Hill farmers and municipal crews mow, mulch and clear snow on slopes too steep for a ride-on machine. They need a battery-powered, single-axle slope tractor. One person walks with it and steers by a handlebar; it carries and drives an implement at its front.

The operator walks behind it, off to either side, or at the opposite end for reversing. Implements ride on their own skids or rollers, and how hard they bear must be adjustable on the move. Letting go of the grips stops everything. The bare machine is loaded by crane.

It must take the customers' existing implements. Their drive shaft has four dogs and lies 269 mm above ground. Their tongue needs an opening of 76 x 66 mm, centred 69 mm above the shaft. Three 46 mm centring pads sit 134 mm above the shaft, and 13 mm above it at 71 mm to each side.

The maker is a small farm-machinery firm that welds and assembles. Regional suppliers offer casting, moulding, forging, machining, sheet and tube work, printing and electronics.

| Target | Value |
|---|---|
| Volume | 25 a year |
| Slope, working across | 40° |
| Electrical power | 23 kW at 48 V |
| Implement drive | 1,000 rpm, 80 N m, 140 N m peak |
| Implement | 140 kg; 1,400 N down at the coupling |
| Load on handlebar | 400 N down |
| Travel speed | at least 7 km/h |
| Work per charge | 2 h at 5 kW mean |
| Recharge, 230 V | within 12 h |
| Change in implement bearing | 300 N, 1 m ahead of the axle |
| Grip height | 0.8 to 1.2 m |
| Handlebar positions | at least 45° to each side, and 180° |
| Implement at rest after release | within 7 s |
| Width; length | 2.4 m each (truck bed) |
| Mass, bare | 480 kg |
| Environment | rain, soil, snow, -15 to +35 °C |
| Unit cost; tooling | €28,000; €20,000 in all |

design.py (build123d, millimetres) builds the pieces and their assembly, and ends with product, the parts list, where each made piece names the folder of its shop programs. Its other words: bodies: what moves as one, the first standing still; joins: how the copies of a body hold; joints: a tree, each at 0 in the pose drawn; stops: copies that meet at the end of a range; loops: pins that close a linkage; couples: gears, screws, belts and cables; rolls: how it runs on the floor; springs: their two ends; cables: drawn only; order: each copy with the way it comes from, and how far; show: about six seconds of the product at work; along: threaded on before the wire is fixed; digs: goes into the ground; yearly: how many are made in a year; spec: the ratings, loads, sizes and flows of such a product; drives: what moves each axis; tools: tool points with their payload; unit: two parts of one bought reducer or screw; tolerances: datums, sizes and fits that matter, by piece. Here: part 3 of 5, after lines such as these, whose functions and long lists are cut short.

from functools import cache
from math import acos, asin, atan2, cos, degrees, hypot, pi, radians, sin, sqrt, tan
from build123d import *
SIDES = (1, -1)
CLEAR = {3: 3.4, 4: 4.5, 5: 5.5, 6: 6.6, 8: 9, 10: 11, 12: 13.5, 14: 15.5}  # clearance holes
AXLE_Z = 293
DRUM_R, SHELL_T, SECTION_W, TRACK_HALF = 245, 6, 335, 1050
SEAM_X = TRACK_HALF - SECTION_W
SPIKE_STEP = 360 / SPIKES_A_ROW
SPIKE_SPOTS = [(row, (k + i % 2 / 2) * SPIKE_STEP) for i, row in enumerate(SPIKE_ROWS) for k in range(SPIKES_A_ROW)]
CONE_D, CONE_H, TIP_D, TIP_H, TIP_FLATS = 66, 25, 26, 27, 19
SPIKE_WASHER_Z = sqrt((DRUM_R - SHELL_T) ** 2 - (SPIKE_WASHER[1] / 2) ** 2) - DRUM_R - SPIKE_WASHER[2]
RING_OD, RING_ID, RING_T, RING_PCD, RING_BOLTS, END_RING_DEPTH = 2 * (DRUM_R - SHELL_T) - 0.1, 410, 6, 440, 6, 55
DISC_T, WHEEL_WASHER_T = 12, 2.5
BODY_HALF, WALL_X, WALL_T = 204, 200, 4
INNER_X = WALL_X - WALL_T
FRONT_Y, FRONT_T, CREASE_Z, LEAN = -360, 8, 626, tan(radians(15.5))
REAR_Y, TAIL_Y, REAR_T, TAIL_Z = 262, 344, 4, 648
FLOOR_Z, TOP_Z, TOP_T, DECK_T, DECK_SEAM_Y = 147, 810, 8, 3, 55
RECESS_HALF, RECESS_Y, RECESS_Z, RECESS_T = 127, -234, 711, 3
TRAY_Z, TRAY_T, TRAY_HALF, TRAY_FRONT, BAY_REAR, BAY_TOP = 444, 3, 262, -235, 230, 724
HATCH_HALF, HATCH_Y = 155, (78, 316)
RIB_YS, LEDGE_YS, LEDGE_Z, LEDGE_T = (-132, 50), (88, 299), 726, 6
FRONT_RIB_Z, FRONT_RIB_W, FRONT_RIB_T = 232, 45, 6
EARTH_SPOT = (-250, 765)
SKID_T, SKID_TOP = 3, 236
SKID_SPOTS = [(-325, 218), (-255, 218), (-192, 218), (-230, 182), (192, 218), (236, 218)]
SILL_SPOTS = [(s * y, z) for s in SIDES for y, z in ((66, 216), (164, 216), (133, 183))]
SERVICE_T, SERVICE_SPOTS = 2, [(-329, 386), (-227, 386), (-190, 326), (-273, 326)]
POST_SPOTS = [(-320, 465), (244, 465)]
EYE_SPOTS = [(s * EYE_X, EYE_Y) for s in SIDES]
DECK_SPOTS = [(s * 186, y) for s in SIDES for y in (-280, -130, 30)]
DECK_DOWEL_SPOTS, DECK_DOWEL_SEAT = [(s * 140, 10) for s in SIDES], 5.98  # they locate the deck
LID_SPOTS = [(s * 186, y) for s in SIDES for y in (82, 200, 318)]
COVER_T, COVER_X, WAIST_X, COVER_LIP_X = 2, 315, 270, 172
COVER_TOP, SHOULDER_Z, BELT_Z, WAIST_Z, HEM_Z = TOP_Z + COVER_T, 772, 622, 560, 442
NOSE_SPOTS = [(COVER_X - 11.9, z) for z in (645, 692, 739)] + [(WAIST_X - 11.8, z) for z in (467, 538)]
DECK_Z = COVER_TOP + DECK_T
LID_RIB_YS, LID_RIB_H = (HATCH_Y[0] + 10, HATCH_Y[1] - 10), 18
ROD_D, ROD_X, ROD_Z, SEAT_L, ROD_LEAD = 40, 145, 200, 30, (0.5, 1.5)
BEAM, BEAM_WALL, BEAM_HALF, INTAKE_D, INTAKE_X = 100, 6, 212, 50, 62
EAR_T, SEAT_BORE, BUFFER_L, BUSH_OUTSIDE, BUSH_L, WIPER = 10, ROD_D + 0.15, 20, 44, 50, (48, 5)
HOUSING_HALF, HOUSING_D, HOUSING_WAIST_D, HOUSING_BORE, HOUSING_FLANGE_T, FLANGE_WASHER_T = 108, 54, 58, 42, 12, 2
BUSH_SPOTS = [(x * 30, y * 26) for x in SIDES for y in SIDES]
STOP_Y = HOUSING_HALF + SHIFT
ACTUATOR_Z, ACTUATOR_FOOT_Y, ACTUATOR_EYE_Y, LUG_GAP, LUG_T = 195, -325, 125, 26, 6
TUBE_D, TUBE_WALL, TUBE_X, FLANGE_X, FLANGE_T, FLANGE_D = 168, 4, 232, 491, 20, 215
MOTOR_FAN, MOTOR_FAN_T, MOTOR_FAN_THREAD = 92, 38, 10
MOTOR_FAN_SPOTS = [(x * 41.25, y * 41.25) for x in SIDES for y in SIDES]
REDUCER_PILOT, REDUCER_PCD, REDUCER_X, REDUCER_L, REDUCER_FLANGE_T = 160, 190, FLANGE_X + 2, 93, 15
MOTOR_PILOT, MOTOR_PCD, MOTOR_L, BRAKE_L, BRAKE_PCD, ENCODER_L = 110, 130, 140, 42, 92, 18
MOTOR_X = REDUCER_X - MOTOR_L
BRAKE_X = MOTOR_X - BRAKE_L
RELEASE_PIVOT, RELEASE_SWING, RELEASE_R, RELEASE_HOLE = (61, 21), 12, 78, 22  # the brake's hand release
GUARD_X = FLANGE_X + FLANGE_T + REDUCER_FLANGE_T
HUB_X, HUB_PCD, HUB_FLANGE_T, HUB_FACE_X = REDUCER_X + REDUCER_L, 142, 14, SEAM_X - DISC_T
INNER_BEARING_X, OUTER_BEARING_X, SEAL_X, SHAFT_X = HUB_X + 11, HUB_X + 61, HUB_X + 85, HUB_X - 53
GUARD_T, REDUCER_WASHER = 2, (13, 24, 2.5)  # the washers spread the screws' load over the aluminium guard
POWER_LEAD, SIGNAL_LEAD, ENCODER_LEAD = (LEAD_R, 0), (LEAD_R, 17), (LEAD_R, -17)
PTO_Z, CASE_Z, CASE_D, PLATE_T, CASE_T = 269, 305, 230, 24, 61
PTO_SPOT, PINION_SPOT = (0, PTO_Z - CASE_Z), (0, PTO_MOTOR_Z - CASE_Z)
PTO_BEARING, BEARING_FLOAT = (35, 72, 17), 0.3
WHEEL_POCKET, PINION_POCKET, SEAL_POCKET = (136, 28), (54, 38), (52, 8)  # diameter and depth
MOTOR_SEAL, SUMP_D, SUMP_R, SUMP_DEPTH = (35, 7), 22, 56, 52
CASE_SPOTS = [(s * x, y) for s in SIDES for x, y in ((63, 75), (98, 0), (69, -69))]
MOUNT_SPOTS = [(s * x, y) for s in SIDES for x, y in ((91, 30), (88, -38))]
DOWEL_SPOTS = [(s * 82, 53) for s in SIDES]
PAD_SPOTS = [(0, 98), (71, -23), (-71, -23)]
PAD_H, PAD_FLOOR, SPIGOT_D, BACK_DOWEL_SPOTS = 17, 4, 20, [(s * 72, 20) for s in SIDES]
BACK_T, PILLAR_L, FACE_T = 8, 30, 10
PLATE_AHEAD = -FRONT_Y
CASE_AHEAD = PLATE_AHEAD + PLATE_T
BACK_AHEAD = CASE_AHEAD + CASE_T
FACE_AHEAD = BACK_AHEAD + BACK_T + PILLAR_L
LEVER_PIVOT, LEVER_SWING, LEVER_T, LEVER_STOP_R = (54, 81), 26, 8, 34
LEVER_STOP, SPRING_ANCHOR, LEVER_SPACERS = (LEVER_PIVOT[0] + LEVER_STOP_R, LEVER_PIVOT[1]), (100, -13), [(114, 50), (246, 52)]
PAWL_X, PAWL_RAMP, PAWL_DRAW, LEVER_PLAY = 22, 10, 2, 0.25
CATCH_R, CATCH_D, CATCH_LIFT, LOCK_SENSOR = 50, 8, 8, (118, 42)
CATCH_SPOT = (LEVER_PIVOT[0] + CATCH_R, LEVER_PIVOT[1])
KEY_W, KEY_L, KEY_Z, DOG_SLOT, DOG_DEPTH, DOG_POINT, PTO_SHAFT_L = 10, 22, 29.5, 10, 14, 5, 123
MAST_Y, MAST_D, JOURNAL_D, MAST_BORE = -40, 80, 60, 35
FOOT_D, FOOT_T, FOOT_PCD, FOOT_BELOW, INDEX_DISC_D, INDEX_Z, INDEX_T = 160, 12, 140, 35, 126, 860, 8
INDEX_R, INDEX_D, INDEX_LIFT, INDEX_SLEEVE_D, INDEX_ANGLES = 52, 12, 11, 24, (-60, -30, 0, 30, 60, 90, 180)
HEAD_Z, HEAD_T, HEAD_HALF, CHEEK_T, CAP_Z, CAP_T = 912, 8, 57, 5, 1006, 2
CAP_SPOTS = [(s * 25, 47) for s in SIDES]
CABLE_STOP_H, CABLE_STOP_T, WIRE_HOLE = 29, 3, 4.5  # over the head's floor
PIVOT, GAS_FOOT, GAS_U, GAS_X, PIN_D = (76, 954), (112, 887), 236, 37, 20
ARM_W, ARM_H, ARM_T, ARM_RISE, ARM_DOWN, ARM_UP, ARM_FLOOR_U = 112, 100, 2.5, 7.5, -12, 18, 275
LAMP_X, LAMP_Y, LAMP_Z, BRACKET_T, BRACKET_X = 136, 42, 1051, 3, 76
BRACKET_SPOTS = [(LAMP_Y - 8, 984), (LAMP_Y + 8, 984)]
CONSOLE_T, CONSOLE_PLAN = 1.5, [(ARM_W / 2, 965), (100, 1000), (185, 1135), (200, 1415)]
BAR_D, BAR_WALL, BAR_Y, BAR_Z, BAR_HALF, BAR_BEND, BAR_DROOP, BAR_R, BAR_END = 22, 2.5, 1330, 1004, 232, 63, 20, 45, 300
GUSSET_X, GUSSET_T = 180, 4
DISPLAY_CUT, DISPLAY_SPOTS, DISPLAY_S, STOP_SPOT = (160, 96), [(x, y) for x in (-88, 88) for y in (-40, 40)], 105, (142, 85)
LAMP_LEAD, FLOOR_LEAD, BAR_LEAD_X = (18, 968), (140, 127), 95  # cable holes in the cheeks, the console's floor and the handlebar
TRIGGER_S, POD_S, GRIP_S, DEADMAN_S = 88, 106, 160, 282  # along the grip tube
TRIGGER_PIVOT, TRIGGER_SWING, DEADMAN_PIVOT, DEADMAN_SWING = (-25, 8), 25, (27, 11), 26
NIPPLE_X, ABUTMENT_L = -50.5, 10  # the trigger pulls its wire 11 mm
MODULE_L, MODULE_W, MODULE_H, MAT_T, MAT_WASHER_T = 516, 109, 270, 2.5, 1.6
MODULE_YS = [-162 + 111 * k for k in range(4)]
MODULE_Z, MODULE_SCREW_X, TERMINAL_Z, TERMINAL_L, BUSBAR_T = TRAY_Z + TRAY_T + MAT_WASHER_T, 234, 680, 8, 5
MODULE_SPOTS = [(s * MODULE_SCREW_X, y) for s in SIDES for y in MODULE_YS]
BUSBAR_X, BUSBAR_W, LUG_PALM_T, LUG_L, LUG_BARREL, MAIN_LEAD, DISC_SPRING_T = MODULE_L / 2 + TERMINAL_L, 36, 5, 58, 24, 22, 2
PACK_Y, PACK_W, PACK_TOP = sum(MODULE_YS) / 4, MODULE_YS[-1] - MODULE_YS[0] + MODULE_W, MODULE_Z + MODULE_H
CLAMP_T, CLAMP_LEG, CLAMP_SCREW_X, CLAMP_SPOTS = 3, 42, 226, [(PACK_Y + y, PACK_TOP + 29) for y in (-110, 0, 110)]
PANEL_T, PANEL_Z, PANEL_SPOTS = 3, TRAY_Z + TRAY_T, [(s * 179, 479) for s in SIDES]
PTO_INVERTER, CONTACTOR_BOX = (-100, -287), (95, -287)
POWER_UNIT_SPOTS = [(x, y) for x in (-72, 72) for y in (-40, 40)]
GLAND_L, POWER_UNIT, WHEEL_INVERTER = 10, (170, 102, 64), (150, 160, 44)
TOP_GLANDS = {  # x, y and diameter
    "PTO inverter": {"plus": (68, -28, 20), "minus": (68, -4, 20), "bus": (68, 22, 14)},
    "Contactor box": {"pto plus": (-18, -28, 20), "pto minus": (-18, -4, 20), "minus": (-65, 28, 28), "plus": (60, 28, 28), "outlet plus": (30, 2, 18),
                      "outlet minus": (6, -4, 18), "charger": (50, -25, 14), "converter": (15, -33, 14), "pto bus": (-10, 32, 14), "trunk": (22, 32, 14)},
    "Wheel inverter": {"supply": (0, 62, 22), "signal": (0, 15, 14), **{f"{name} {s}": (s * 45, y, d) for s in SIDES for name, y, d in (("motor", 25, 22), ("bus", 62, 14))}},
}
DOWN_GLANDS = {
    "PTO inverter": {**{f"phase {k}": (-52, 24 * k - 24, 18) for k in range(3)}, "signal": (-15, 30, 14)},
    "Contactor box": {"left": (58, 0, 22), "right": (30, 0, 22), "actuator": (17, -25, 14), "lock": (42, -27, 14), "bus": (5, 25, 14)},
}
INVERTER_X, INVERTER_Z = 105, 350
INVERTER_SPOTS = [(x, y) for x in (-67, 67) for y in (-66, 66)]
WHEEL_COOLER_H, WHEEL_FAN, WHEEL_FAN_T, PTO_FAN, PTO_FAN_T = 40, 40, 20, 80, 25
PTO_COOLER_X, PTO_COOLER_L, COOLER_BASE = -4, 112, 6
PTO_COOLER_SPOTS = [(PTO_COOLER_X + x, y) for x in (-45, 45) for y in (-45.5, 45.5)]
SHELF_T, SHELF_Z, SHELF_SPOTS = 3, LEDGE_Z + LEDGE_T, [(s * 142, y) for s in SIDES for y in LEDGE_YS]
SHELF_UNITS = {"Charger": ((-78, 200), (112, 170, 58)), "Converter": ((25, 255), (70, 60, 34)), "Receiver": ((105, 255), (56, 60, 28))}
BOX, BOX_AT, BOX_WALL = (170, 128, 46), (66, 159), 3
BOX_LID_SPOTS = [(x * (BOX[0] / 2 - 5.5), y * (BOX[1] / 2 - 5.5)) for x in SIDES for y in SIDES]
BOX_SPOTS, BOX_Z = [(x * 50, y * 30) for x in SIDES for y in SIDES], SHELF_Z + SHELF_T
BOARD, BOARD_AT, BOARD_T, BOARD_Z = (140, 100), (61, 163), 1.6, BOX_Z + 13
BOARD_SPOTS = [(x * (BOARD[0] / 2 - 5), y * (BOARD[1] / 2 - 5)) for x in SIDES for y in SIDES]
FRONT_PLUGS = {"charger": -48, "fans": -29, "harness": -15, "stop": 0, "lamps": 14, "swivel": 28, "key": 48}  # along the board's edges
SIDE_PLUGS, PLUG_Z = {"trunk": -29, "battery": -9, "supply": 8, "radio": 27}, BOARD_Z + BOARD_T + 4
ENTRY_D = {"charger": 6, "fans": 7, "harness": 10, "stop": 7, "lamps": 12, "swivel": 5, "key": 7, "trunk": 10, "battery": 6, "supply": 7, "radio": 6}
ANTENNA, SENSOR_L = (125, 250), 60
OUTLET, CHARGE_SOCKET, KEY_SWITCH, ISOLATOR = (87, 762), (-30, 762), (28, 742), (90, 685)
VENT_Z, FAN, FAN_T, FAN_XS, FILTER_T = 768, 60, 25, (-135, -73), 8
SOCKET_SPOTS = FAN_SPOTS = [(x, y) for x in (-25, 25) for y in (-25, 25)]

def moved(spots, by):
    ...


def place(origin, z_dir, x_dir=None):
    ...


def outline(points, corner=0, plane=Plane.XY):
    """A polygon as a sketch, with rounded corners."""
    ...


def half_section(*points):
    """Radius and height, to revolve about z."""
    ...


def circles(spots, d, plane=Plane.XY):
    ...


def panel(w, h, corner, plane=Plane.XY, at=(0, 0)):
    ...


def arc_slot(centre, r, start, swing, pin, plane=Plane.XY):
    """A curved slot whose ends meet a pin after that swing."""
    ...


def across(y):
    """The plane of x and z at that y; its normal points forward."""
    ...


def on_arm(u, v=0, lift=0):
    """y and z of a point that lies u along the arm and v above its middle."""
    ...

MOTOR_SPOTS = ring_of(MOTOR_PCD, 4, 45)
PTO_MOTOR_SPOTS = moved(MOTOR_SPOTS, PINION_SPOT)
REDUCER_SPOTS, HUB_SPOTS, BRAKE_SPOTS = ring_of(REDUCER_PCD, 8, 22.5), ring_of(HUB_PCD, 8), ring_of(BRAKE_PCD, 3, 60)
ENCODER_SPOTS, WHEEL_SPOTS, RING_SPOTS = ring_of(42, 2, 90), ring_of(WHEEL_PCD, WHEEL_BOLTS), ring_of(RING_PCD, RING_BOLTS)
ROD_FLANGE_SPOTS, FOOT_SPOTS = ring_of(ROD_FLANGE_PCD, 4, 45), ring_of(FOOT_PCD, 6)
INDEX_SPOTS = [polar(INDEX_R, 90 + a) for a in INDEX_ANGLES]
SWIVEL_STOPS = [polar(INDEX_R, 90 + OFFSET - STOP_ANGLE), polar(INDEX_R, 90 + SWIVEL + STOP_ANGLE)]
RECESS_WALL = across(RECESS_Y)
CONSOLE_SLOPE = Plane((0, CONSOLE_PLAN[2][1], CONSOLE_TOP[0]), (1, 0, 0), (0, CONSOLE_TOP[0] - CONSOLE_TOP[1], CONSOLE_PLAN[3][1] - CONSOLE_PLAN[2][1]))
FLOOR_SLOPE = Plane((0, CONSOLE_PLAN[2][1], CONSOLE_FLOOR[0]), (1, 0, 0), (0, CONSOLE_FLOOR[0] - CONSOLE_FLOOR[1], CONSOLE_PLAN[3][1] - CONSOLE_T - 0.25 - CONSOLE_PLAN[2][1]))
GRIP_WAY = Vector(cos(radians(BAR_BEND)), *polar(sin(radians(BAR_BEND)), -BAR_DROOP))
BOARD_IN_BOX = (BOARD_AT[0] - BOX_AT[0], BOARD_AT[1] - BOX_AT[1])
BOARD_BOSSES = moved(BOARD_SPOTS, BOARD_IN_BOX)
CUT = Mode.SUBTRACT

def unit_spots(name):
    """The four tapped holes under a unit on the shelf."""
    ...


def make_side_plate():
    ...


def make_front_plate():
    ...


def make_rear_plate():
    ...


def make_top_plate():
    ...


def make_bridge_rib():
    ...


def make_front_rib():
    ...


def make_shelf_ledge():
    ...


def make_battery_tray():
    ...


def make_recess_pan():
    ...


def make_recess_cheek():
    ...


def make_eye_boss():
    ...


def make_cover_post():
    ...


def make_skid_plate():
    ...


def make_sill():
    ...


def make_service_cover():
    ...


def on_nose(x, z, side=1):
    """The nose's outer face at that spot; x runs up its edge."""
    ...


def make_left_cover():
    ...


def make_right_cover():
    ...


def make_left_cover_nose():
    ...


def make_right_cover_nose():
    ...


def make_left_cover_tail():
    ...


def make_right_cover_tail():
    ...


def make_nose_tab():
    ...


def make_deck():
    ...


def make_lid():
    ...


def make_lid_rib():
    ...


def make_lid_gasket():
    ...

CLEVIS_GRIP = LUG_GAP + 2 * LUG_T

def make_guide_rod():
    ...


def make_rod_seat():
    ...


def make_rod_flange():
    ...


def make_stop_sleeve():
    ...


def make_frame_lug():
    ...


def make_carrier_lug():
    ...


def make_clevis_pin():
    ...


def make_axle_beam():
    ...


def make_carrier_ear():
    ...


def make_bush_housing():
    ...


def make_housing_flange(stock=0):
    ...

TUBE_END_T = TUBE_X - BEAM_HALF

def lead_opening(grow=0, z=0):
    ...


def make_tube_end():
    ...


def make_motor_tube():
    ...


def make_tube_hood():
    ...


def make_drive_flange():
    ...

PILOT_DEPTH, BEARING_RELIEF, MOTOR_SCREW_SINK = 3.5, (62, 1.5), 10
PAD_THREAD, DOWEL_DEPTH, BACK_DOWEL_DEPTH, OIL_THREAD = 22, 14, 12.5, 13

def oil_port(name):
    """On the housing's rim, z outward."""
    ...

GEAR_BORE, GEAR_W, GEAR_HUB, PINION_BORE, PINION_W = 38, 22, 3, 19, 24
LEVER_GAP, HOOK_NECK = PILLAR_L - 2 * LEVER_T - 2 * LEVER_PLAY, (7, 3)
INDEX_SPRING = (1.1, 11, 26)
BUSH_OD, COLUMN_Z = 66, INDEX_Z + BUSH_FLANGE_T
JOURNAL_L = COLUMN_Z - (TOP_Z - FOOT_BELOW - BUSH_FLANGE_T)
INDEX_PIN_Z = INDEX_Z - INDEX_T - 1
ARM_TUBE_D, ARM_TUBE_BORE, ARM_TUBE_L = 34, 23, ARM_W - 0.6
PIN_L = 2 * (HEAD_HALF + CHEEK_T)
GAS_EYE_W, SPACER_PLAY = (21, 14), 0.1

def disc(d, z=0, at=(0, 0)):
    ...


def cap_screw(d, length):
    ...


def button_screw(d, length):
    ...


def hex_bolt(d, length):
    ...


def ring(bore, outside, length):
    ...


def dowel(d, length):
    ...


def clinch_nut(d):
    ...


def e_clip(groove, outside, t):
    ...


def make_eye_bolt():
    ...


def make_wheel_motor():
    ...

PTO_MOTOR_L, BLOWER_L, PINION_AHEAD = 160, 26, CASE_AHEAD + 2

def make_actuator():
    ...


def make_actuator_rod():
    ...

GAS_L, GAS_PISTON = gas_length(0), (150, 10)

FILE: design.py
def make_gas_rod():
    with BuildPart() as part:
        extrude(circles([(0, 0)], 30, Plane.YZ), GAS_EYE_W[0] / 2, both=True)
        extrude(panel(16, 20, 2, Plane.XY.offset(8)), 38)  # release head
        extrude(disc(10, 20), GAS_PISTON[0] - 20)
        extrude(disc(22, GAS_PISTON[0]), GAS_PISTON[1])
        extrude(circles([(0, 0)], PIN_D, Plane.YZ), 20, both=True, mode=CUT)
    return part.part


# ---------------------------------------------------------------- bought electrics and controls

def make_battery_module():
    terminal = [(0, TERMINAL_Z - MODULE_Z)]
    with BuildPart() as part:
        extrude(panel(MODULE_L, MODULE_W, 6), MODULE_H)
        extrude(circles(terminal, 26, Plane.YZ), MODULE_L / 2 + TERMINAL_L, both=True)
        for s in SIDES:
            end = Plane.YZ.offset(s * MODULE_L / 2)
            extrude(circles(terminal, 8, end.offset(s * TERMINAL_L)), -s * 16, mode=CUT)
            extrude(panel(70, 30, 8, end, (0, 130)), -s * 18, mode=CUT)  # hand holds
            extrude(circles([(s * MODULE_SCREW_X, 0)], 8), 16, mode=CUT)
            extrude(disc(8, MODULE_H, (s * CLAMP_SCREW_X, 0)), -16, mode=CUT)
        extrude(panel(24, 14, 3, Plane.YZ.offset(MODULE_L / 2), (0, 192)), 9)  # CAN socket
    return part.part


def finned_unit(w, d, h, spots, thread, fins=0, glands=()):
    """A sealed unit on a flat base with tapped holes; each gland is a plane on its case and a diameter."""
    with BuildPart() as part:
        extrude(panel(w, d, 6), h)
        if fins:
            with BuildSketch(Plane.XY.offset(h)):
                with GridLocations(w / (fins + 2), 0, fins, 1):
                    Rectangle(w / (fins + 2) / 2, d)
            extrude(amount=-10, mode=CUT)
        for plane, size in glands:
            extrude(circles([(0, 0)], size, plane), GLAND_L)
        extrude(circles(spots, thread), 2.5 * thread, mode=CUT)
    return part.part


UP, DOWN, FRONT, REAR, LEFT, RIGHT = (0, 0, 1), (0, 0, -1), (0, -1, 0), (0, 1, 0), (1, 0, 0), (-1, 0, 0)


def gland(x, y, z, way, d):
    return Plane((x, y, z), z_dir=way), d


def glands_of(name):
    """A unit's glands by what they serve."""
    if name in SHELF_UNITS:
        (w, d, _), way = SHELF_UNITS[name][1], FRONT if name == "Charger" else REAR
        uses = (("in", -1), ("out", 1), ("bus", 0)) if name == "Charger" else (("in", -1), ("out", 1))
        return {use: gland(s * w / 4, way[1] * d / 2, 14, way, 13) for use, s in uses}
    top = (WHEEL_INVERTER if name == "Wheel inverter" else POWER_UNIT)[2]
    return {use: gland(x, y, z, way, d) for table, z, way in ((TOP_GLANDS, top, UP), (DOWN_GLANDS, 0, DOWN)) for use, (x, y, d) in table.get(name, {}).items()}


def make_pto_inverter():
    with BuildPart() as part:  # its cold plate is its top
        add(finned_unit(*POWER_UNIT, POWER_UNIT_SPOTS, 5, glands=glands_of("PTO inverter").values()))
        extrude(circles(PTO_COOLER_SPOTS, 5, Plane.XY.offset(POWER_UNIT[2])), -12.5, mode=CUT)
    return part.part


def make_contactor_box():
    with BuildPart() as part:  # the fuses lie behind a flap that faces the left battery window
        add(finned_unit(*POWER_UNIT, POWER_UNIT_SPOTS, 5, glands=glands_of("Contactor box").values()))
        extrude(panel(62, 48, 4, Plane.YZ.offset(POWER_UNIT[0] / 2), (12, 34)), 3)
    return part.part


def make_controller_box():
    (w, d, h), board, bosses, z = BOX, BOARD_IN_BOX, BOARD_BOSSES, PLUG_Z - BOX_Z
    with BuildPart() as part:  # its cable entries are split, so that plugs pass; their seals are not drawn
        extrude(panel(w, d, 5), h)
        extrude(panel(w - 2 * BOX_WALL, d - 2 * BOX_WALL, 2, Plane.XY.offset(h)), BOX_WALL - h, mode=CUT)
        extrude(circles(BOX_LID_SPOTS, 8), h)
        extrude(circles(BOX_LID_SPOTS, 4, Plane.XY.offset(h)), -12, mode=CUT)
        extrude(circles(BOX_SPOTS, 9), 9)
        extrude(circles(BOX_SPOTS, 4), 8, mode=CUT)
        extrude(circles(bosses, 7), BOARD_Z - BOX_Z)
        extrude(circles(bosses, 3, Plane.XY.offset(BOARD_Z - BOX_Z)), -7, mode=CUT)
        for use, x in FRONT_PLUGS.items():
            extrude(circles([(board[0] + x, z)], ENTRY_D[use], across(-d / 2)), -BOX_WALL, mode=CUT)
        for use, y in SIDE_PLUGS.items():
            extrude(circles([(board[1] + y, z)], ENTRY_D[use], Plane.YZ.offset(w / 2)), -BOX_WALL, mode=CUT)
    return part.part


def make_controller_lid():
    with BuildPart() as part:
        extrude(panel(*BOX[:2], 5), BOX_WALL)
        extrude(circles(BOX_LID_SPOTS, CLEAR[4]), BOX_WALL, mode=CUT)
    return part.part


def make_antenna():
    with BuildPart() as part:  # on the lid
        revolve(half_section((0, -12), (6, -12), (6, 0), (24, 0), (23, 9), (17, 14), (0, 14)), Axis.Z)
    return part.part


def make_sensor():
    with BuildPart() as part:  # M8 x 1; it looks along z
        extrude(disc(8), -SENSOR_L)
    return part.part


def make_fan_filter():
    with BuildPart() as part:  # louvres that point down, over a filter mat
        extrude(panel(FAN + 1, FAN + 1, 3), FILTER_T)
        with BuildSketch(Plane.YZ), Locations((0, FILTER_T / 2)), GridLocations(8, 0, 6, 1):
            Rectangle(16, 4.5, rotation=45)
        extrude(amount=21, both=True, mode=CUT)
        extrude(circles(FAN_SPOTS, CLEAR[4]), FILTER_T, mode=CUT)
    return part.part


def make_wheel_inverter():
    return finned_unit(*WHEEL_INVERTER, INVERTER_SPOTS, 6, glands=glands_of("Wheel inverter").values())


def shelf_unit(name, fins):
    return finned_unit(*SHELF_UNITS[name][1], unit_spots(name), 4, fins, glands_of(name).values())


def axial_fan(size, t, inserts=()):
    with BuildPart() as part:
        extrude(panel(size, size, 4), t)
        extrude(disc(size - 3), t, mode=CUT)
        extrude(disc(0.47 * size, 2), t - 4)
        with Locations((0, 0, t / 2)), PolarLocations(0.35 * size, 7):
            Box(0.28 * size, 0.3 * size, 1.2, rotation=(45, 0, 0))
        if inserts:
            extrude(circles(inserts, 4), 10, mode=CUT)
    return part.part


def make_motor_fan():
    with BuildPart() as part:
        add(axial_fan(MOTOR_FAN, MOTOR_FAN_T))
        extrude(circles(MOTOR_FAN_SPOTS, CLEAR[4]), MOTOR_FAN_T, mode=CUT)
    return part.part


def make_pto_cooler_fan():
    with BuildPart() as part:  # with a wire guard, since it faces the battery window
        add(axial_fan(PTO_FAN, PTO_FAN_T))
        with BuildSketch(Plane.XY.offset(PTO_FAN_T)):
            for r in range(PTO_FAN // 2, 8, -7):
                Circle(r - 0.5)
                Circle(r - 2, mode=CUT)
            for angle in (45, -45):
                Rectangle(1.25 * PTO_FAN, 2, rotation=angle)
        extrude(amount=1.5)
    return part.part


def air_channels(plane, width, height, pitch):
    """The gaps between the fins of a cooling profile whose base lies on the plane's x axis."""
    with BuildSketch(plane) as sketch:
        with Locations((0, (height + COOLER_BASE - 2) / 2)), GridLocations(pitch, 0, int(width / pitch) - 1, 1):
            Rectangle(0.76 * pitch, height - COOLER_BASE - 2)
    return sketch.sketch


def make_wheel_cooler():
    w, d, _ = WHEEL_INVERTER
    with BuildPart() as part:  # under the inverter's cold plate; the air runs along y
        extrude(panel(w, d, 1), -WHEEL_COOLER_H)
        extrude(air_channels(Plane((0, 0, 0), LEFT, REAR), 3 * WHEEL_FAN, WHEEL_COOLER_H, 5), d, both=True, mode=CUT)
        extrude(circles(INVERTER_SPOTS, CLEAR[6]), -WHEEL_COOLER_H, mode=CUT)
    return part.part


def make_pto_cooler():
    with BuildPart() as part:  # on the inverter's cold plate; the air runs along x
        extrude(panel(PTO_COOLER_L, POWER_UNIT[1], 1, at=(PTO_COOLER_X, 0)), COOLER_BASE)
        extrude(panel(PTO_COOLER_L, PTO_FAN, 1, at=(PTO_COOLER_X, 0)), PTO_FAN)
        extrude(air_channels(Plane.YZ, PTO_FAN, PTO_FAN, 3.3), PTO_COOLER_L, both=True, mode=CUT)
        extrude(circles(PTO_COOLER_SPOTS, CLEAR[5]), COOLER_BASE, mode=CUT)
    return part.part


@cache
def grommet(bore, hole, sheet):
    a, b, lip = bore / 2, hole / 2, hole / 2 + 1
    with BuildPart() as part:
        revolve(half_section((a, -2), (b, -2), (lip, 0), (b, 0), (b, sheet), (lip, sheet), (b, sheet + 2), (a, sheet + 2)), Axis.Z)
    return part.part


def make_power_grommet():
    with BuildPart() as part:  # slit, and pushed in round the leads from the frame's side
        extrude(lead_opening(), TUBE_END_T)
        extrude(lead_opening(1), -2)
        for spot, d in ((POWER_LEAD, 18), (SIGNAL_LEAD, 7), (ENCODER_LEAD, 5)):
            extrude(disc(d, -2, spot), TUBE_END_T + 2, mode=CUT)
    return part.part


def panel_socket(lid):
    with BuildPart() as part:
        extrude(panel(62, 62, 6), 4)
        extrude(disc(45), -40)
        if lid:
            extrude(disc(46, 4), 18)
            extrude(disc(50, 22), 5)
            extrude(panel(26, 30, 6, Plane.XY.offset(22), (0, -26)), 5)
        else:
            extrude(panel(40, 56, 6, Plane.XY.offset(4)), 14)
        extrude(circles(SOCKET_SPOTS, CLEAR[4]), 4, mode=CUT)
    return part.part


def make_key_switch():
    with BuildPart() as part:  # snaps into a hole of 16 with flats 14 apart
        revolve(half_section((0, -30), (7.95, -30), (7.95, -RECESS_T - 4), (8.4, -RECESS_T), (7.95, -RECESS_T), (7.95, 0), (0, 0)), Axis.Z)
        extrude(panel(13.9, 20, 1), -30, mode=Mode.INTERSECT)
        revolve(half_section((0, 0), (10, 0), (10, 3), (7, 5), (0, 5)), Axis.Z)
    return part.part


def make_stop_button():
    with BuildPart() as part:  # M22 x 1 in a panel hole of 22.3
        revolve(half_section((0, -36), (10, -36), (10, -14), (11, -14), (11, 0), (15, 0), (15, 8), (9, 8), (9, 15), (20, 15), (20, 21), (14, 26), (0, 27)), Axis.Z)
    return part.part


def make_isolator():
    with BuildPart() as part:  # behind the rear plate
        extrude(panel(72, 58, 8), -44)
        extrude(disc(29), 18)
        extrude(panel(12, 29, 3, Plane.XY.offset(18)), 16)
        extrude(circles([(s * 27, 0) for s in SIDES], 5), -12, mode=CUT)
        extrude(circles([(-28, 14), (-28, -14)], MAIN_LEAD + 4, Plane((36, 0, 0), (0, 0, 1), (1, 0, 0))), 10)
    return part.part


LAMP_BOSS = LAMP_X - BRACKET_X - BRACKET_T


def make_lamp():
    with BuildPart() as part:  # it shines along z
        extrude(panel(72, 66, 9, Plane.XY.offset(8)), 19)
        extrude(panel(66, 60, 8, Plane.XY.offset(8)), -26)
        with BuildSketch(Plane.XY.offset(-18)):
            with GridLocations(9, 0, 6, 1):
                Rectangle(4, 62)
        extrude(amount=10, mode=CUT)
        extrude(circles([(0, 0)], 26, Plane.YZ), -LAMP_BOSS)
        extrude(circles([(0, 0)], 8, Plane.YZ.offset(-LAMP_BOSS)), 16, mode=CUT)
        extrude(panel(60, 54, 6, Plane.XY.offset(27)), -3, mode=CUT)
    return part.part


def make_lamp_lens():
    with BuildPart() as part:
        extrude(panel(60, 54, 6, Plane.XY.offset(24)), 2)
        with BuildSketch(Plane.XY.offset(26)):
            with GridLocations(17, 16, 3, 3):
                Circle(6.5)
        extrude(amount=1)
    return part.part


def make_display():
    with BuildPart() as part:
        extrude(panel(194, 118, 10), 12)
        extrude(panel(154, 90, 2, Plane.XY.offset(12)), -1, mode=CUT)
        extrude(panel(DISPLAY_CUT[0] - 1, DISPLAY_CUT[1] - 1, 4), -22)
        extrude(circles(DISPLAY_SPOTS, CLEAR[4]), 12, mode=CUT)
        extrude(circles(DISPLAY_SPOTS, 8, Plane.XY.offset(12)), -5, mode=CUT)
    return part.part


def make_switch_pod():
    with BuildPart() as part:  # x is up, z along the tube
        extrude(panel(52, 44, 12, at=(6, 0)), 52)
        extrude(circles([(0, 14), (0, 36)], 14, Plane.YZ.offset(32)), 5)
        extrude(disc(BAR_D), 52, mode=CUT)
    return part.part


def make_grip():
    length, bore = DEADMAN_S - GRIP_S - 1, BAR_D / 2 - 0.4
    with BuildPart() as part:
        revolve(half_section((bore, 0), (21, 0), (21, 4), (15, 8), (16.5, length / 2), (15, length), (bore, length)), Axis.Z)
    return part.part


def lever_perch(pivot, length, closed):
    """A collar on the grip tube with a fork, its pivot pin and its stop pin."""
    (x, z), out = pivot, 1 if pivot[0] > 0 else -1
    with BuildPart() as part:
        extrude(disc(30), length)
        extrude(outline([(0, 0), (x + out * 14, 0), (x + out * 14, length), (0, length)], 3, Plane.XZ), 9, both=True)
        extrude(outline([(out * 15, -1), (x + out * 15, -1), (x + out * 15, length + 1), (out * 15, length + 1)], 0, Plane.XZ), 5.1, both=True, mode=CUT)
        extrude(circles([pivot], 5, Plane.XZ), 9, both=True)
        extrude(circles([(x + out * 9, z)], 3, Plane.XZ), 9, both=True)
        extrude(disc(BAR_D), length - 4 * closed, mode=CUT)
    return part.part


def make_trigger_perch():
    with BuildPart() as part:
        add(lever_perch(TRIGGER_PIVOT, 16, False))
        extrude(outline([(-12, 2), (-12, -ABUTMENT_L), (NIPPLE_X - 5, -ABUTMENT_L), (NIPPLE_X - 5, -2), (-15, -2), (-15, 2)], 0, Plane.XZ), 5, both=True)  # the sheath bears here
        extrude(disc(2.4, 0, (NIPPLE_X, 0)), -ABUTMENT_L, mode=CUT)
    return part.part


def hand_lever(pivot, blade, stop, swing):
    """A lever on a perch; its slot runs from the angle stop through the swing."""
    with BuildPart() as part:
        extrude(outline(moved(blade, pivot), 2, Plane.XZ), 5, both=True)
        extrude(circles([pivot], 5.1, Plane.XZ), 5, both=True, mode=CUT)
        extrude(arc_slot(pivot, 9, stop, swing, 3, Plane.XZ), 5, both=True, mode=CUT)
    return part.part


def make_deadman_lever():
    return hand_lever(DEADMAN_PIVOT, [(-7, 6), (14, 13), (16, -8), (57, -112), (49, -116), (-7, -4)], 0, DEADMAN_SWING)


def make_trigger():
    return hand_lever(TRIGGER_PIVOT, [(6, -6), (6, 6), (-16, 12), (-25, 50), (-34, 50), (-56, 10), (-52, 0), (-14, -7)], 180, TRIGGER_SWING)


# ---------------------------------------------------------------- where each copy stands

HERE, OVER = [Location()], Rot(180, 0, 0)
MIDDLE = [(0, 0)]
AXLE = {s: place((0, 0, AXLE_Z), (s, 0, 0), UP) for s in SIDES}
REARWARD = [AXLE[s] * Rot(0, 0, -90 * s) for s in SIDES]
BRAKES = [at * Pos(0, 0, BRAKE_X) for at in REARWARD]
ROD_FLANGES = [place((s * ROD_X, REAR_Y - REAR_T, ROD_Z), FRONT, LEFT) for s in SIDES]
ARM = Pos(0, *PIVOT) * Rot(ARM_RISE, 0, 0)
GAS_HEAD = on_arm(GAS_U)
GAS_WAY = Vector(0, GAS_HEAD[0] - GAS_FOOT[0], GAS_HEAD[1] - GAS_FOOT[1]).normalized()
GRIP_WAYS = {s: Vector(s * GRIP_WAY.X, GRIP_WAY.Y, GRIP_WAY.Z) for s in SIDES}
GRIP = {s: place((s * BAR_HALF, BAR_Y, BAR_Z), way, Vector(UP) - way * way.Z) for s, way in GRIP_WAYS.items()}
SECTIONS = [AXLE[s] * Pos(0, 0, SEAM_X + end * SECTION_W / 2) * Rot(0, 0, SPIKE_STEP / 4 * (-1 if s == end == 1 else 1)) for s in SIDES for end in (-1, 1)]
SPIKES = [at * Rot(0, 0, angle) * Pos(DRUM_R, 0, row) * Rot(0, 90, 0) for at in SECTIONS for row, angle in SPIKE_SPOTS]
NOSES = [on_nose(*spot, s).location for s in SIDES for spot in NOSE_SPOTS]
EARS = [place((s * ROD_X, e * BEAM / 2, ROD_Z), (0, e, 0), (-e, 0, 0)) for s in SIDES for e in SIDES]
INVERTERS = [place((s * INVERTER_X, REAR_Y - REAR_T - WHEEL_COOLER_H, INVERTER_Z), FRONT, LEFT) for s in SIDES]

SOCKETS = [RECESS_WALL.location * Pos(*at) for at in (OUTLET, CHARGE_SOCKET)]
LAMPS = [place((s * LAMP_X, LAMP_Y, LAMP_Z), FRONT, (s, 0, 0)) for s in SIDES]
PINS = [place((-PIN_L / 2, *at), LEFT) for at in (PIVOT, GAS_FOOT, GAS_HEAD)]
CLEVISES = [place((-CLEVIS_GRIP / 2, y, ACTUATOR_Z), LEFT, UP) for y in (ACTUATOR_FOOT_Y, ACTUATOR_EYE_Y)]
DISPLAY = [CONSOLE_SLOPE.location * Pos(0, DISPLAY_S)]
ISOLATOR_AT = [place((ISOLATOR[0], TAIL_Y - REAR_T, ISOLATOR[1]), REAR, LEFT)]
FANS = [place((x, TAIL_Y - REAR_T, VENT_Z), FRONT, LEFT) for x in FAN_XS]
LEVER_AHEAD = BACK_AHEAD + BACK_T + LEVER_PLAY
SPRING_AHEAD = LEVER_AHEAD + LEVER_T + LEVER_GAP / 2
SPRING_ENDS = [Vector(x, -SPRING_AHEAD, CASE_Z + y) for x, y in (SPRING_ANCHOR, LEVER_SPACERS[0])]
SPRING_WAY = (SPRING_ENDS[1] - SPRING_ENDS[0]).normalized()
INDEX_Y = MAST_Y + INDEX_R
CABLE_STOP = Pos(0, INDEX_Y, HEAD_Z + HEAD_T)
PTO_COOLER = Pos(*PTO_INVERTER, PANEL_Z + PANEL_T + POWER_UNIT[2])
LUG_YS = {1: MODULE_YS[-1], -1: MODULE_YS[0]}
LUGS = [place((s * (BUSBAR_X + BUSBAR_T), y, TERMINAL_Z), (s, 0, 0), (0, s, 0)) for s, y in LUG_YS.items()]
BARE_TERMINALS = [place((s * (BUSBAR_X + BUSBAR_T), y, TERMINAL_Z), (s, 0, 0), REAR) for s in SIDES for y in MODULE_YS if y != LUG_YS[s]]
GAS_SPRINGS = [place((s * GAS_X, *GAS_FOOT), GAS_WAY, LEFT) for s in SIDES]
EARTH = place((-WALL_X, *EARTH_SPOT), RIGHT, DOWN)
STOP_BUTTON = [CONSOLE_SLOPE.location * Pos(*STOP_SPOT)]


def on(places, z=0, spots=MIDDLE, turn=Location()):
    return [at * Pos(*spot, z) * turn for at in places for spot in spots]


def level(z, spots=MIDDLE, turn=Location()):
    return on(HERE, z, spots, turn)


def on_axle(x, spots=MIDDLE, turn=Location()):
    return on(AXLE.values(), x, spots, turn)


def ahead(distance, spots=MIDDLE, turn=Location()):
    return on([Plane.XZ.location * Pos(0, CASE_Z)], distance, spots, turn)


def on_mast(z, spots=MIDDLE, turn=Location()):
    return on([Pos(0, MAST_Y)], z, spots, turn)


def on_sides(x, spots, way=1):
    """At (y, z) on both sides, z pointing outward or inward."""
    return [place((s * x, *spot), (way * s, 0, 0), REAR) for s in SIDES for spot in spots]


def on_rods(*ys):
    return [place((s * ROD_X, y, ROD_Z), REAR) for s in SIDES for y in ys]


def lugs(y):
    return [Pos(x, y, ACTUATOR_Z) * Plane.YZ.location for x in (LUG_GAP / 2, -LUG_GAP / 2 - LUG_T)]


KEY_UP = Rot(0, 0, 90)
AT = {
    "Side plate": [Pos(INNER_X), Pos(-WALL_X)], "Front plate": HERE, "Rear plate": HERE, "Top plate": level(TOP_Z - TOP_T),
    "Bridge rib": [place((0, y + WALL_T / 2, TOP_Z - TOP_T), FRONT, LEFT) for y in RIB_YS], "Shelf ledge": level(LEDGE_Z, [(0, y) for y in LEDGE_YS]),
    "Front rib": level(FRONT_RIB_Z, [(0, FRONT_Y + FRONT_T)]), "Battery tray": level(TRAY_Z), "Recess pan": HERE, "Recess cheek": [Pos(RECESS_HALF), Pos(-RECESS_HALF - RECESS_T)],
    "Eye boss": level(TOP_Z - TOP_T, EYE_SPOTS), "Cover post": on_sides(WALL_X, POST_SPOTS),
    "Rod seat": on_rods(FRONT_Y + FRONT_T), "Frame lug": lugs(ACTUATOR_FOOT_Y),
    "Skid plate": HERE, "Skid nut": on_sides(INNER_X, SKID_SPOTS, -1), "Skid screw": on_sides(WALL_X + SKID_T, SKID_SPOTS),
    "Sill": [Pos(WALL_X - SKID_T), Pos(-WALL_X)], "Sill nut": on_sides(WALL_X - SKID_T, SILL_SPOTS, -1), "Sill screw": on_sides(WALL_X + SKID_T, SILL_SPOTS),
    "Service cover": [Pos(WALL_X), Pos(-WALL_X - SERVICE_T)], "Service nut": on_sides(INNER_X, SERVICE_SPOTS, -1), "Service screw": on_sides(WALL_X + SERVICE_T, SERVICE_SPOTS),
    "Left cover": HERE, "Left cover nose": HERE, "Left cover tail": HERE, "Right cover": HERE, "Right cover nose": HERE, "Right cover tail": HERE,
    "Nose tab": on(NOSES, -2 * COVER_T), "Nose nut": on(NOSES, -2 * COVER_T, turn=OVER), "Nose screw": NOSES,
    "Cover screw": on_sides(WAIST_X, POST_SPOTS), "Deck": level(COVER_TOP), "Lid": level(COVER_TOP), "Lid gasket": level(TOP_Z, [(0, sum(HATCH_Y) / 2)]),
    "Lid rib": [place((0, y + DECK_T / 2, COVER_TOP), FRONT, LEFT) for y in LID_RIB_YS], "Deck screw": level(DECK_Z, DECK_SPOTS + LID_SPOTS), "Lifting eye": level(TOP_Z, EYE_SPOTS),
    "Deck dowel": level(TOP_Z - TOP_T + 0.5, DECK_DOWEL_SPOTS),

    "Guide rod": on_rods(FRONT_Y + FRONT_T), "Rod screw": on(on_rods(FRONT_Y), turn=OVER), "Stop sleeve": on_rods(FRONT_Y + FRONT_T + SEAT_L),
    "Stop buffer": on_rods(-STOP_Y - BUFFER_L, STOP_Y), "Axle beam": level(AXLE_Z), "Carrier ear": EARS, "Carrier lug": lugs(ACTUATOR_EYE_Y),
    "Rod flange": ROD_FLANGES, "Rod flange washer": on(ROD_FLANGES, -REAR_T, ROD_FLANGE_SPOTS, OVER),
    "Rod flange screw": on(ROD_FLANGES, -REAR_T - FLANGE_WASHER_T, ROD_FLANGE_SPOTS, OVER),
    "Tube end": on_axle(BEAM_HALF), "Motor tube": on(REARWARD, TUBE_X), "Drive flange": on_axle(FLANGE_X), "Tube hood": [Pos(0, 0, AXLE_Z) * Rot(0, 0, 90 - 90 * s) for s in SIDES],
    "Motor fan": on_axle(TUBE_X), "Motor fan screw": on_axle(TUBE_X + MOTOR_FAN_T, MOTOR_FAN_SPOTS),
    "Bush housing": on_rods(0), "Slide bush": on(EARS, HOUSING_HALF - BEAM / 2 - WIPER[1] - BUSH_L), "Wiper": on(EARS, HOUSING_HALF - BEAM / 2 - WIPER[1]),
    "Housing flange": on(EARS, EAR_T), "Housing washer": on(EARS, EAR_T + HOUSING_FLANGE_T, BUSH_SPOTS),
    "Bush housing screw": on(EARS, EAR_T + HOUSING_FLANGE_T + FLANGE_WASHER_T, BUSH_SPOTS), "Power grommet": on_axle(BEAM_HALF),
    "Actuator": [place((0, ACTUATOR_FOOT_Y, ACTUATOR_Z), REAR, LEFT)], "Actuator rod": [place((0, ACTUATOR_EYE_Y, ACTUATOR_Z), REAR, LEFT)],
    "Clevis pin": CLEVISES, "Clevis clip": on(CLEVISES, CLEVIS_GRIP + 0.5),

    "Wheel motor": on_axle(MOTOR_X), "Wheel rotor": on_axle(MOTOR_X), "Motor screw": on_axle(MOTOR_X, MOTOR_SPOTS, OVER),
    "Brake": BRAKES, "Brake disc": on_axle(BRAKE_X), "Brake screw": on(BRAKES, 0, BRAKE_SPOTS, OVER),
    "Brake release": BRAKES, "Release handle": on(BRAKES, RELEASE_PIVOT[1], [(RELEASE_R, 0)], Rot(0, 90, 0)),
    "Encoder": on(BRAKES, -ENCODER_L), "Encoder screw": on(BRAKES, 5 - ENCODER_L, ENCODER_SPOTS, OVER),
    "Reducer": on_axle(REDUCER_X), "Reducer input": on_axle(REDUCER_X), "Reducer output": on_axle(REDUCER_X),
    "Grass guard": on_axle(GUARD_X), "Reducer washer": on_axle(GUARD_X + GUARD_T, REDUCER_SPOTS), "Reducer screw": on_axle(GUARD_X + GUARD_T + REDUCER_WASHER[2], REDUCER_SPOTS),
    "Hub housing": on_axle(HUB_X), "Hub O-ring": on_axle(HUB_X - 4), "Hub screw": on_axle(HUB_X + HUB_FLANGE_T, HUB_SPOTS),
    "Inner cup": on_axle(INNER_BEARING_X + 20, turn=OVER), "Inner cone": on_axle(INNER_BEARING_X + 20, turn=OVER),
    "Outer cup": on_axle(OUTER_BEARING_X), "Outer cone": on_axle(OUTER_BEARING_X), "Hub seal": on_axle(SEAL_X),
    "Hub shaft": on_axle(SHAFT_X), "Hub nut": on_axle(INNER_BEARING_X - 9),
    "Drum shell": SECTIONS, "Hub disc": on_axle(HUB_FACE_X), "Wheel washer": on_axle(HUB_FACE_X + DISC_T, WHEEL_SPOTS),
    "Wheel bolt": on_axle(HUB_FACE_X + DISC_T + WHEEL_WASHER_T, WHEEL_SPOTS),
    "Drum ring": [AXLE[s] * Pos(0, 0, x) for s in SIDES for x in (SEAM_X, TRACK_HALF - END_RING_DEPTH - RING_T)], "Inner ring": on_axle(SEAM_X - SECTION_W),
    "Ring bolt": on_axle(SEAM_X + RING_T, RING_SPOTS), "Ring nut": on_axle(HUB_FACE_X, RING_SPOTS, OVER),
    "Spike cone": SPIKES, "Spike tip": on(SPIKES, CONE_H), "Spike washer": on(SPIKES, SPIKE_WASHER_Z), "Spike nut": on(SPIKES, SPIKE_WASHER_Z, turn=OVER),

    "Gear plate": ahead(PLATE_AHEAD), "Mount screw": ahead(PLATE_AHEAD - FRONT_T, MOUNT_SPOTS, OVER), "Gear dowel": ahead(CASE_AHEAD - 14, DOWEL_SPOTS),
    "PTO motor": ahead(PLATE_AHEAD - FRONT_T, [PINION_SPOT]), "PTO rotor": ahead(PLATE_AHEAD - FRONT_T, [PINION_SPOT], KEY_UP),
    "Motor seal": ahead(CASE_AHEAD - MOTOR_SEAL[1], [PINION_SPOT]), "Screw seal": ahead(CASE_AHEAD - MOTOR_SCREW_SINK, PTO_MOTOR_SPOTS),
    "Breather": ahead(CASE_AHEAD, turn=oil_port("breather").location), "Oil plug": [at for name in ("level", "drain") for at in ahead(CASE_AHEAD, turn=oil_port(name).location)],
    "PTO motor screw": ahead(CASE_AHEAD - MOTOR_SCREW_SINK + 1, PTO_MOTOR_SPOTS), "Pinion": ahead(PINION_AHEAD, [PINION_SPOT], KEY_UP),
    "Pinion washer": ahead(PINION_AHEAD + PINION_W, [PINION_SPOT]), "Pinion screw": ahead(PINION_AHEAD + PINION_W + 2, [PINION_SPOT]),
    "PTO shaft": ahead(CASE_AHEAD - PTO_BEARING[2], [PTO_SPOT], KEY_UP), "Gear wheel": ahead(CASE_AHEAD, [PTO_SPOT], KEY_UP),
    "Gear key": ahead(CASE_AHEAD - PTO_BEARING[2] + KEY_Z, [PTO_SPOT], KEY_UP * Pos(GEAR_BORE / 2 - 5) * Rot(0, 90, 0)),
    "PTO bearing": ahead(CASE_AHEAD - PTO_BEARING[2], [PTO_SPOT]) + ahead(CASE_AHEAD + WHEEL_POCKET[1], [PTO_SPOT]),
    "PTO bearing ring": ahead(CASE_AHEAD - PTO_BEARING[2], [PTO_SPOT]) + ahead(CASE_AHEAD + WHEEL_POCKET[1], [PTO_SPOT]),
    "Gear housing": ahead(CASE_AHEAD), "PTO seal": ahead(BACK_AHEAD - SEAL_POCKET[1], [PTO_SPOT]), "Gear housing screw": ahead(BACK_AHEAD - 9, CASE_SPOTS),
    "Coupling back": ahead(BACK_AHEAD), "Tongue guide": ahead(BACK_AHEAD + BACK_T), "Coupling pillar": ahead(BACK_AHEAD + BACK_T, PAD_SPOTS),
    "Coupling face": ahead(FACE_AHEAD), "Centring pad": ahead(FACE_AHEAD + FACE_T, PAD_SPOTS), "Coupling screw": ahead(FACE_AHEAD + FACE_T + PAD_FLOOR, PAD_SPOTS),
    "Coupling dowel": ahead(BACK_AHEAD - BACK_DOWEL_DEPTH, BACK_DOWEL_SPOTS), "Lever catch": ahead(BACK_AHEAD, [CATCH_SPOT]), "Catch pin": ahead(BACK_AHEAD, [CATCH_SPOT]),
    "Lock sensor": ahead(LEVER_AHEAD - 1, [LOCK_SENSOR]), "Sensor grommet": ahead(PLATE_AHEAD - FRONT_T, [LOCK_SENSOR]), "Swivel sensor": on_mast(INDEX_PIN_Z - 1, INDEX_SPOTS[-1:]),
    "Sensor nut": ahead(BACK_AHEAD, [LOCK_SENSOR], OVER) + on_mast(TOP_Z + FOOT_T, INDEX_SPOTS[-1:]),
    "Lever pin": ahead(BACK_AHEAD + BACK_T, [LEVER_PIVOT]), "Lever dowel": ahead(BACK_AHEAD + 0.5, [LEVER_STOP]),
    "Spring post": ahead(BACK_AHEAD + 0.5, [SPRING_ANCHOR]),
    "Lever strut": ahead(LEVER_AHEAD), "Lever spacer": ahead(LEVER_AHEAD + LEVER_T, LEVER_SPACERS), "Lever plate": ahead(LEVER_AHEAD + LEVER_T + LEVER_GAP),
    "Lever spring": [place(SPRING_ENDS[0] + SPRING_WAY * 4, SPRING_WAY)],

    "Mast foot": on_mast(TOP_Z), "Foot screw": on_mast(TOP_Z + FOOT_T, FOOT_SPOTS), "Swivel stop": on_mast(TOP_Z + 1, SWIVEL_STOPS),
    "Mast bush": on_mast(INDEX_Z, turn=OVER) + on_mast(TOP_Z - FOOT_BELOW), "Mast journal": on_mast(COLUMN_Z), "Mast nut": on_mast(COLUMN_Z - JOURNAL_L - 11.2),
    "Head floor": on_mast(HEAD_Z), "Head cheek": [Pos(HEAD_HALF), Pos(-HEAD_HALF - CHEEK_T)], "Head front": [place((0, MAST_Y - 19, HEAD_Z + HEAD_T), FRONT, LEFT)],
    "Head top": level(CAP_Z - CAP_T - 6), "Index sleeve": [Pos(0, INDEX_Y, COLUMN_Z)], "Index pin": [Pos(0, INDEX_Y, INDEX_PIN_Z)],
    "Index spring": [Pos(0, INDEX_Y, HEAD_Z - INDEX_SPRING[2])], "Index clip": [Pos(0, INDEX_Y, HEAD_Z + HEAD_T)],
    "Cable stop": [CABLE_STOP], "Cable adjuster": on([CABLE_STOP], CABLE_STOP_H + 8), "Adjuster nut": on([CABLE_STOP], CABLE_STOP_H) + on([CABLE_STOP], CABLE_STOP_H - CABLE_STOP_T - 3),
    "Mast cap": HERE, "Cap screw": level(CAP_Z, CAP_SPOTS), "Lamp bracket": [Pos(0, LAMP_Y) * Rot(0, 0, 90 - 90 * s) for s in SIDES],
    "Bracket screw": on_sides(HEAD_HALF + CHEEK_T + BRACKET_T, BRACKET_SPOTS), "Lamp": LAMPS, "Lamp lens": LAMPS, "Lamp screw": on_sides(BRACKET_X, [(LAMP_Y, LAMP_Z)], -1),
    "Arm channel": [ARM], "Arm floor": on([ARM], -ARM_H / 2), "Pivot tube": [ARM * Rot(0, 90, 0)], "Arm boss": on_sides(ARM_W / 2, [GAS_HEAD]),
    "Pivot bush": on_sides(ARM_TUBE_L / 2, [PIVOT], -1), "Pivot pin": PINS, "Pin washer": on(PINS, PIN_L), "Pin screw": on(PINS, PIN_L + 2),
    "Gas cylinder": GAS_SPRINGS, "Gas rod": GAS_SPRINGS,
    "Foot spacer": [place((GAS_EYE_W[0] / 2 - GAS_X, *GAS_FOOT), LEFT)], "Head spacer": [place((GAS_EYE_W[1] / 2 - GAS_X, *GAS_HEAD), LEFT)],
    "Gas spacer": on_sides(GAS_X + GAS_EYE_W[0] / 2, [GAS_FOOT]) + on_sides(GAS_X + GAS_EYE_W[1] / 2, [GAS_HEAD]),
    "Console top": HERE, "Console floor": HERE, "Left console side": HERE, "Right console side": HERE, "Handlebar": [Pos(0, BAR_Y, BAR_Z)],
    "Bar gusset": [Pos(GUSSET_X), Pos(-GUSSET_X - GUSSET_T)], "Display": DISPLAY, "Display nut": on(DISPLAY, -CONSOLE_T, DISPLAY_SPOTS, OVER), "Display screw": on(DISPLAY, 7, DISPLAY_SPOTS),
    "Stop button": STOP_BUTTON, "Button nut": on(STOP_BUTTON, -CONSOLE_T, turn=OVER), "Trigger perch": on(GRIP.values(), TRIGGER_S), "Trigger": on(GRIP.values(), TRIGGER_S),
    "Switch pod": on(GRIP.values(), POD_S), "Grip": on(GRIP.values(), GRIP_S),
    "Dead-man switch": on(GRIP.values(), DEADMAN_S), "Dead-man lever": on(GRIP.values(), DEADMAN_S),

    "Battery mat": level(TRAY_Z + TRAY_T), "Battery module": level(MODULE_Z, [(0, y) for y in MODULE_YS]),
    "Mat washer": level(TRAY_Z + TRAY_T, MODULE_SPOTS), "Module screw": level(TRAY_Z, MODULE_SPOTS, OVER),
    "Battery clamp": [Pos(0, PACK_Y, PACK_TOP) * Rot(0, 0, 90 - 90 * s) * Pos(WALL_X) for s in SIDES], "Clamp nut": on_sides(INNER_X, CLAMP_SPOTS, -1),
    "Clamp screw": level(PACK_TOP + CLAMP_T, [(s * CLAMP_SCREW_X, y) for s in SIDES for y in MODULE_YS]), "Clamp wall screw": on_sides(WALL_X + CLAMP_T, CLAMP_SPOTS),
    "Busbar": on_sides(BUSBAR_X, [(PACK_Y, TERMINAL_Z)]), "Busbar cover": [place((s * BUSBAR_X, PACK_Y, TERMINAL_Z), (s, 0, 0), (0, s, 0)) for s in SIDES],
    "Cable lug": LUGS, "Lug washer": on(LUGS, LUG_PALM_T), "Lug screw": on(LUGS, LUG_PALM_T + DISC_SPRING_T),
    "Terminal washer": BARE_TERMINALS, "Terminal screw": on(BARE_TERMINALS, DISC_SPRING_T),
    "Earth nut": on([EARTH], -WALL_T, turn=OVER), "Earth lug": [EARTH], "Earth screw": on([EARTH], 1),
    "Power panel": HERE, "Panel nut": on([across(FRONT_Y + FRONT_T).location], -PANEL_T, PANEL_SPOTS, OVER), "Panel screw": on([across(FRONT_Y).location], 0, PANEL_SPOTS),
    "PTO inverter": level(PANEL_Z + PANEL_T, [PTO_INVERTER]), "Contactor box": level(PANEL_Z + PANEL_T, [CONTACTOR_BOX]),
    "Power unit screw": level(PANEL_Z, moved(POWER_UNIT_SPOTS, PTO_INVERTER) + moved(POWER_UNIT_SPOTS, CONTACTOR_BOX), OVER),
    "PTO cooler": [PTO_COOLER], "PTO cooler fan": [PTO_COOLER * place((PTO_COOLER_X - PTO_COOLER_L / 2, 0, PTO_FAN / 2), RIGHT, UP)],
    "Cooler screw": on([PTO_COOLER], COOLER_BASE, PTO_COOLER_SPOTS), "Wheel inverter": INVERTERS, "Wheel cooler": INVERTERS,
    "Wheel cooler fan": [at * place((k * (WHEEL_FAN + 1), -WHEEL_INVERTER[1] / 2, -WHEEL_COOLER_H / 2), FRONT, LEFT) for at in INVERTERS for k in (-1, 0, 1)],
    "Inverter screw": on(INVERTERS, -WHEEL_COOLER_H - REAR_T, INVERTER_SPOTS, OVER),
    "Shelf": level(SHELF_Z), "Shelf screw": level(SHELF_Z + SHELF_T, SHELF_SPOTS), **{name: level(SHELF_Z + SHELF_T, [at]) for name, (at, _) in SHELF_UNITS.items()},
    "Shelf unit screw": level(SHELF_Z, [p for name, (at, _) in SHELF_UNITS.items() for p in moved(unit_spots(name), at)] + moved(BOX_SPOTS, BOX_AT), OVER),
    "Controller box": level(BOX_Z, [BOX_AT]), "Controller lid": level(BOX_Z + BOX[2], [BOX_AT]), "Box lid screw": level(BOX_Z + BOX[2] + BOX_WALL, moved(BOX_LID_SPOTS, BOX_AT)),
    "Controller board": level(BOARD_Z, [BOARD_AT]), "Board screw": level(BOARD_Z + BOARD_T, moved(BOARD_SPOTS, BOARD_AT)),
    "Antenna": level(DECK_Z, [ANTENNA]), "Antenna nut": level(COVER_TOP, [ANTENNA], OVER),
    "Outlet": SOCKETS[:1], "Charge socket": SOCKETS[1:], "Socket nut": on(SOCKETS, -RECESS_T, SOCKET_SPOTS, OVER), "Socket screw": on(SOCKETS, 4, SOCKET_SPOTS),

    "Fan": FANS, "Fan filter": on(FANS, -REAR_T, turn=OVER), "Fan screw": on(FANS, -REAR_T - FILTER_T, FAN_SPOTS, OVER), "Lamp grommet": on_sides(HEAD_HALF, [LAMP_LEAD]),
    "Console grommet": on([FLOOR_SLOPE.location], 0, [(s * FLOOR_LEAD[0], FLOOR_LEAD[1]) for s in SIDES]),
    "Bar grommet": [place((s * BAR_LEAD_X, BAR_Y - BAR_D / 2, BAR_Z), REAR) for s in SIDES],
    "Key switch": [RECESS_WALL.location * Pos(*KEY_SWITCH)], "Isolator": ISOLATOR_AT, "Isolator screw": on(ISOLATOR_AT, REAR_T, [(s * 27, 0) for s in SIDES]),
}


def copies(name, shape):
    return [at * shape for at in AT[name]]


if __name__ == "__main__":
    assembly = Compound(children=[
        *copies("Side plate", make_side_plate()),  # Side plate
        *copies("Front plate", make_front_plate()),  # Front plate
        *copies("Rear plate", make_rear_plate()),  # Rear plate
        *copies("Top plate", make_top_plate()),  # Top plate
        *copies("Bridge rib", make_bridge_rib()),  # Bridge rib
        *copies("Front rib", make_front_rib()),  # Front rib
        *copies("Shelf ledge", make_shelf_ledge()),  # Shelf ledge
        *copies("Battery tray", make_battery_tray()),  # Battery tray
        *copies("Recess pan", make_recess_pan()),  # Recess pan
        *copies("Recess cheek", make_recess_cheek()),  # Recess cheek
        *copies("Eye boss", make_eye_boss()),  # Eye boss
        *copies("Cover post", make_cover_post()),  # Cover post
        *copies("Rod seat", make_rod_seat()),  # Rod seat
        *copies("Frame lug", make_frame_lug()),  # Frame lug
        *copies("Skid plate", make_skid_plate()),  # Skid plate
        *copies("Skid nut", clinch_nut(6)),  # Skid nut
        *copies("Skid screw", button_screw(6, 12)),  # Skid screw
        *copies("Sill", make_sill()),  # Sill
        *copies("Sill nut", clinch_nut(6)),  # Sill nut
        *copies("Sill screw", button_screw(6, 12)),  # Sill screw
        *copies("Service cover", make_service_cover()),  # Service cover
        *copies("Service nut", clinch_nut(6)),  # Service nut
        *copies("Service screw", button_screw(6, 12)),  # Service screw
        *copies("Left cover", make_left_cover()),  # Left cover
        *copies("Left cover nose", make_left_cover_nose()),  # Left cover nose
        *copies("Left cover tail", make_left_cover_tail()),  # Left cover tail
        *copies("Right cover", make_right_cover()),  # Right cover
        *copies("Right cover nose", make_right_cover_nose()),  # Right cover nose
        *copies("Right cover tail", make_right_cover_tail()),  # Right cover tail
        *copies("Nose tab", make_nose_tab()),  # Nose tab
        *copies("Nose nut", clinch_nut(4)),  # Nose nut
        *copies("Nose screw", button_screw(4, 8)),  # Nose screw
        *copies("Cover screw", button_screw(6, 12)),  # Cover screw
        *copies("Deck", make_deck()),  # Deck
        *copies("Lid", make_lid()),  # Lid
        *copies("Lid rib", make_lid_rib()),  # Lid rib
        *copies("Lid gasket", make_lid_gasket()),  # Lid gasket
        *copies("Deck dowel", dowel(6, 12)),  # Deck dowel
        *copies("Deck screw", button_screw(6, 12)),  # Deck screw
        *copies("Lifting eye", make_eye_bolt()),  # Lifting eye
        *copies("Guide rod", make_guide_rod()),  # Guide rod
        *copies("Rod screw", button_screw(10, 25)),  # Rod screw
        *copies("Rod flange", make_rod_flange()),  # Rod flange
        *copies("Rod flange washer", ring(10.5, 20, FLANGE_WASHER_T)),  # Rod flange washer
        *copies("Rod flange screw", hex_bolt(10, 20)),  # Rod flange screw
        *copies("Stop sleeve", make_stop_sleeve()),  # Stop sleeve
        *copies("Stop buffer", ring(ROD_D - 1, 60, BUFFER_L)),  # Stop buffer
        *copies("Axle beam", make_axle_beam()),  # Axle beam
        *copies("Carrier ear", make_carrier_ear()),  # Carrier ear
        *copies("Carrier lug", make_carrier_lug()),  # Carrier lug
        *copies("Tube end", make_tube_end()),  # Tube end
        *copies("Motor tube", make_motor_tube()),  # Motor tube
        *copies("Drive flange", make_drive_flange()),  # Drive flange
        *copies("Tube hood", make_tube_hood()),  # Tube hood
        *copies("Motor fan", make_motor_fan()),  # Motor fan
        *copies("Motor fan screw", cap_screw(4, 45)),  # Motor fan screw
        *copies("Bush housing", make_bush_housing()),  # Bush housing
        *copies("Slide bush", ring(ROD_D + 0.08, BUSH_OUTSIDE, BUSH_L)),  # Slide bush
        *copies("Wiper", ring(ROD_D, *WIPER)),  # Wiper
        *copies("Housing flange", make_housing_flange()),  # Housing flange
        *copies("Housing washer", ring(10.5, 20, FLANGE_WASHER_T)),  # Housing washer
        *copies("Bush housing screw", cap_screw(10, 25)),  # Bush housing screw
        *copies("Power grommet", make_power_grommet()),  # Power grommet
        *copies("Actuator", make_actuator()),  # Actuator
        *copies("Actuator rod", make_actuator_rod()),  # Actuator rod
        *copies("Clevis pin", make_clevis_pin()),  # Clevis pin
        *copies("Clevis clip", e_clip(9, 18.5, 1.1)),  # Clevis clip
        *copies("Wheel motor", make_wheel_motor()),  # Wheel motor
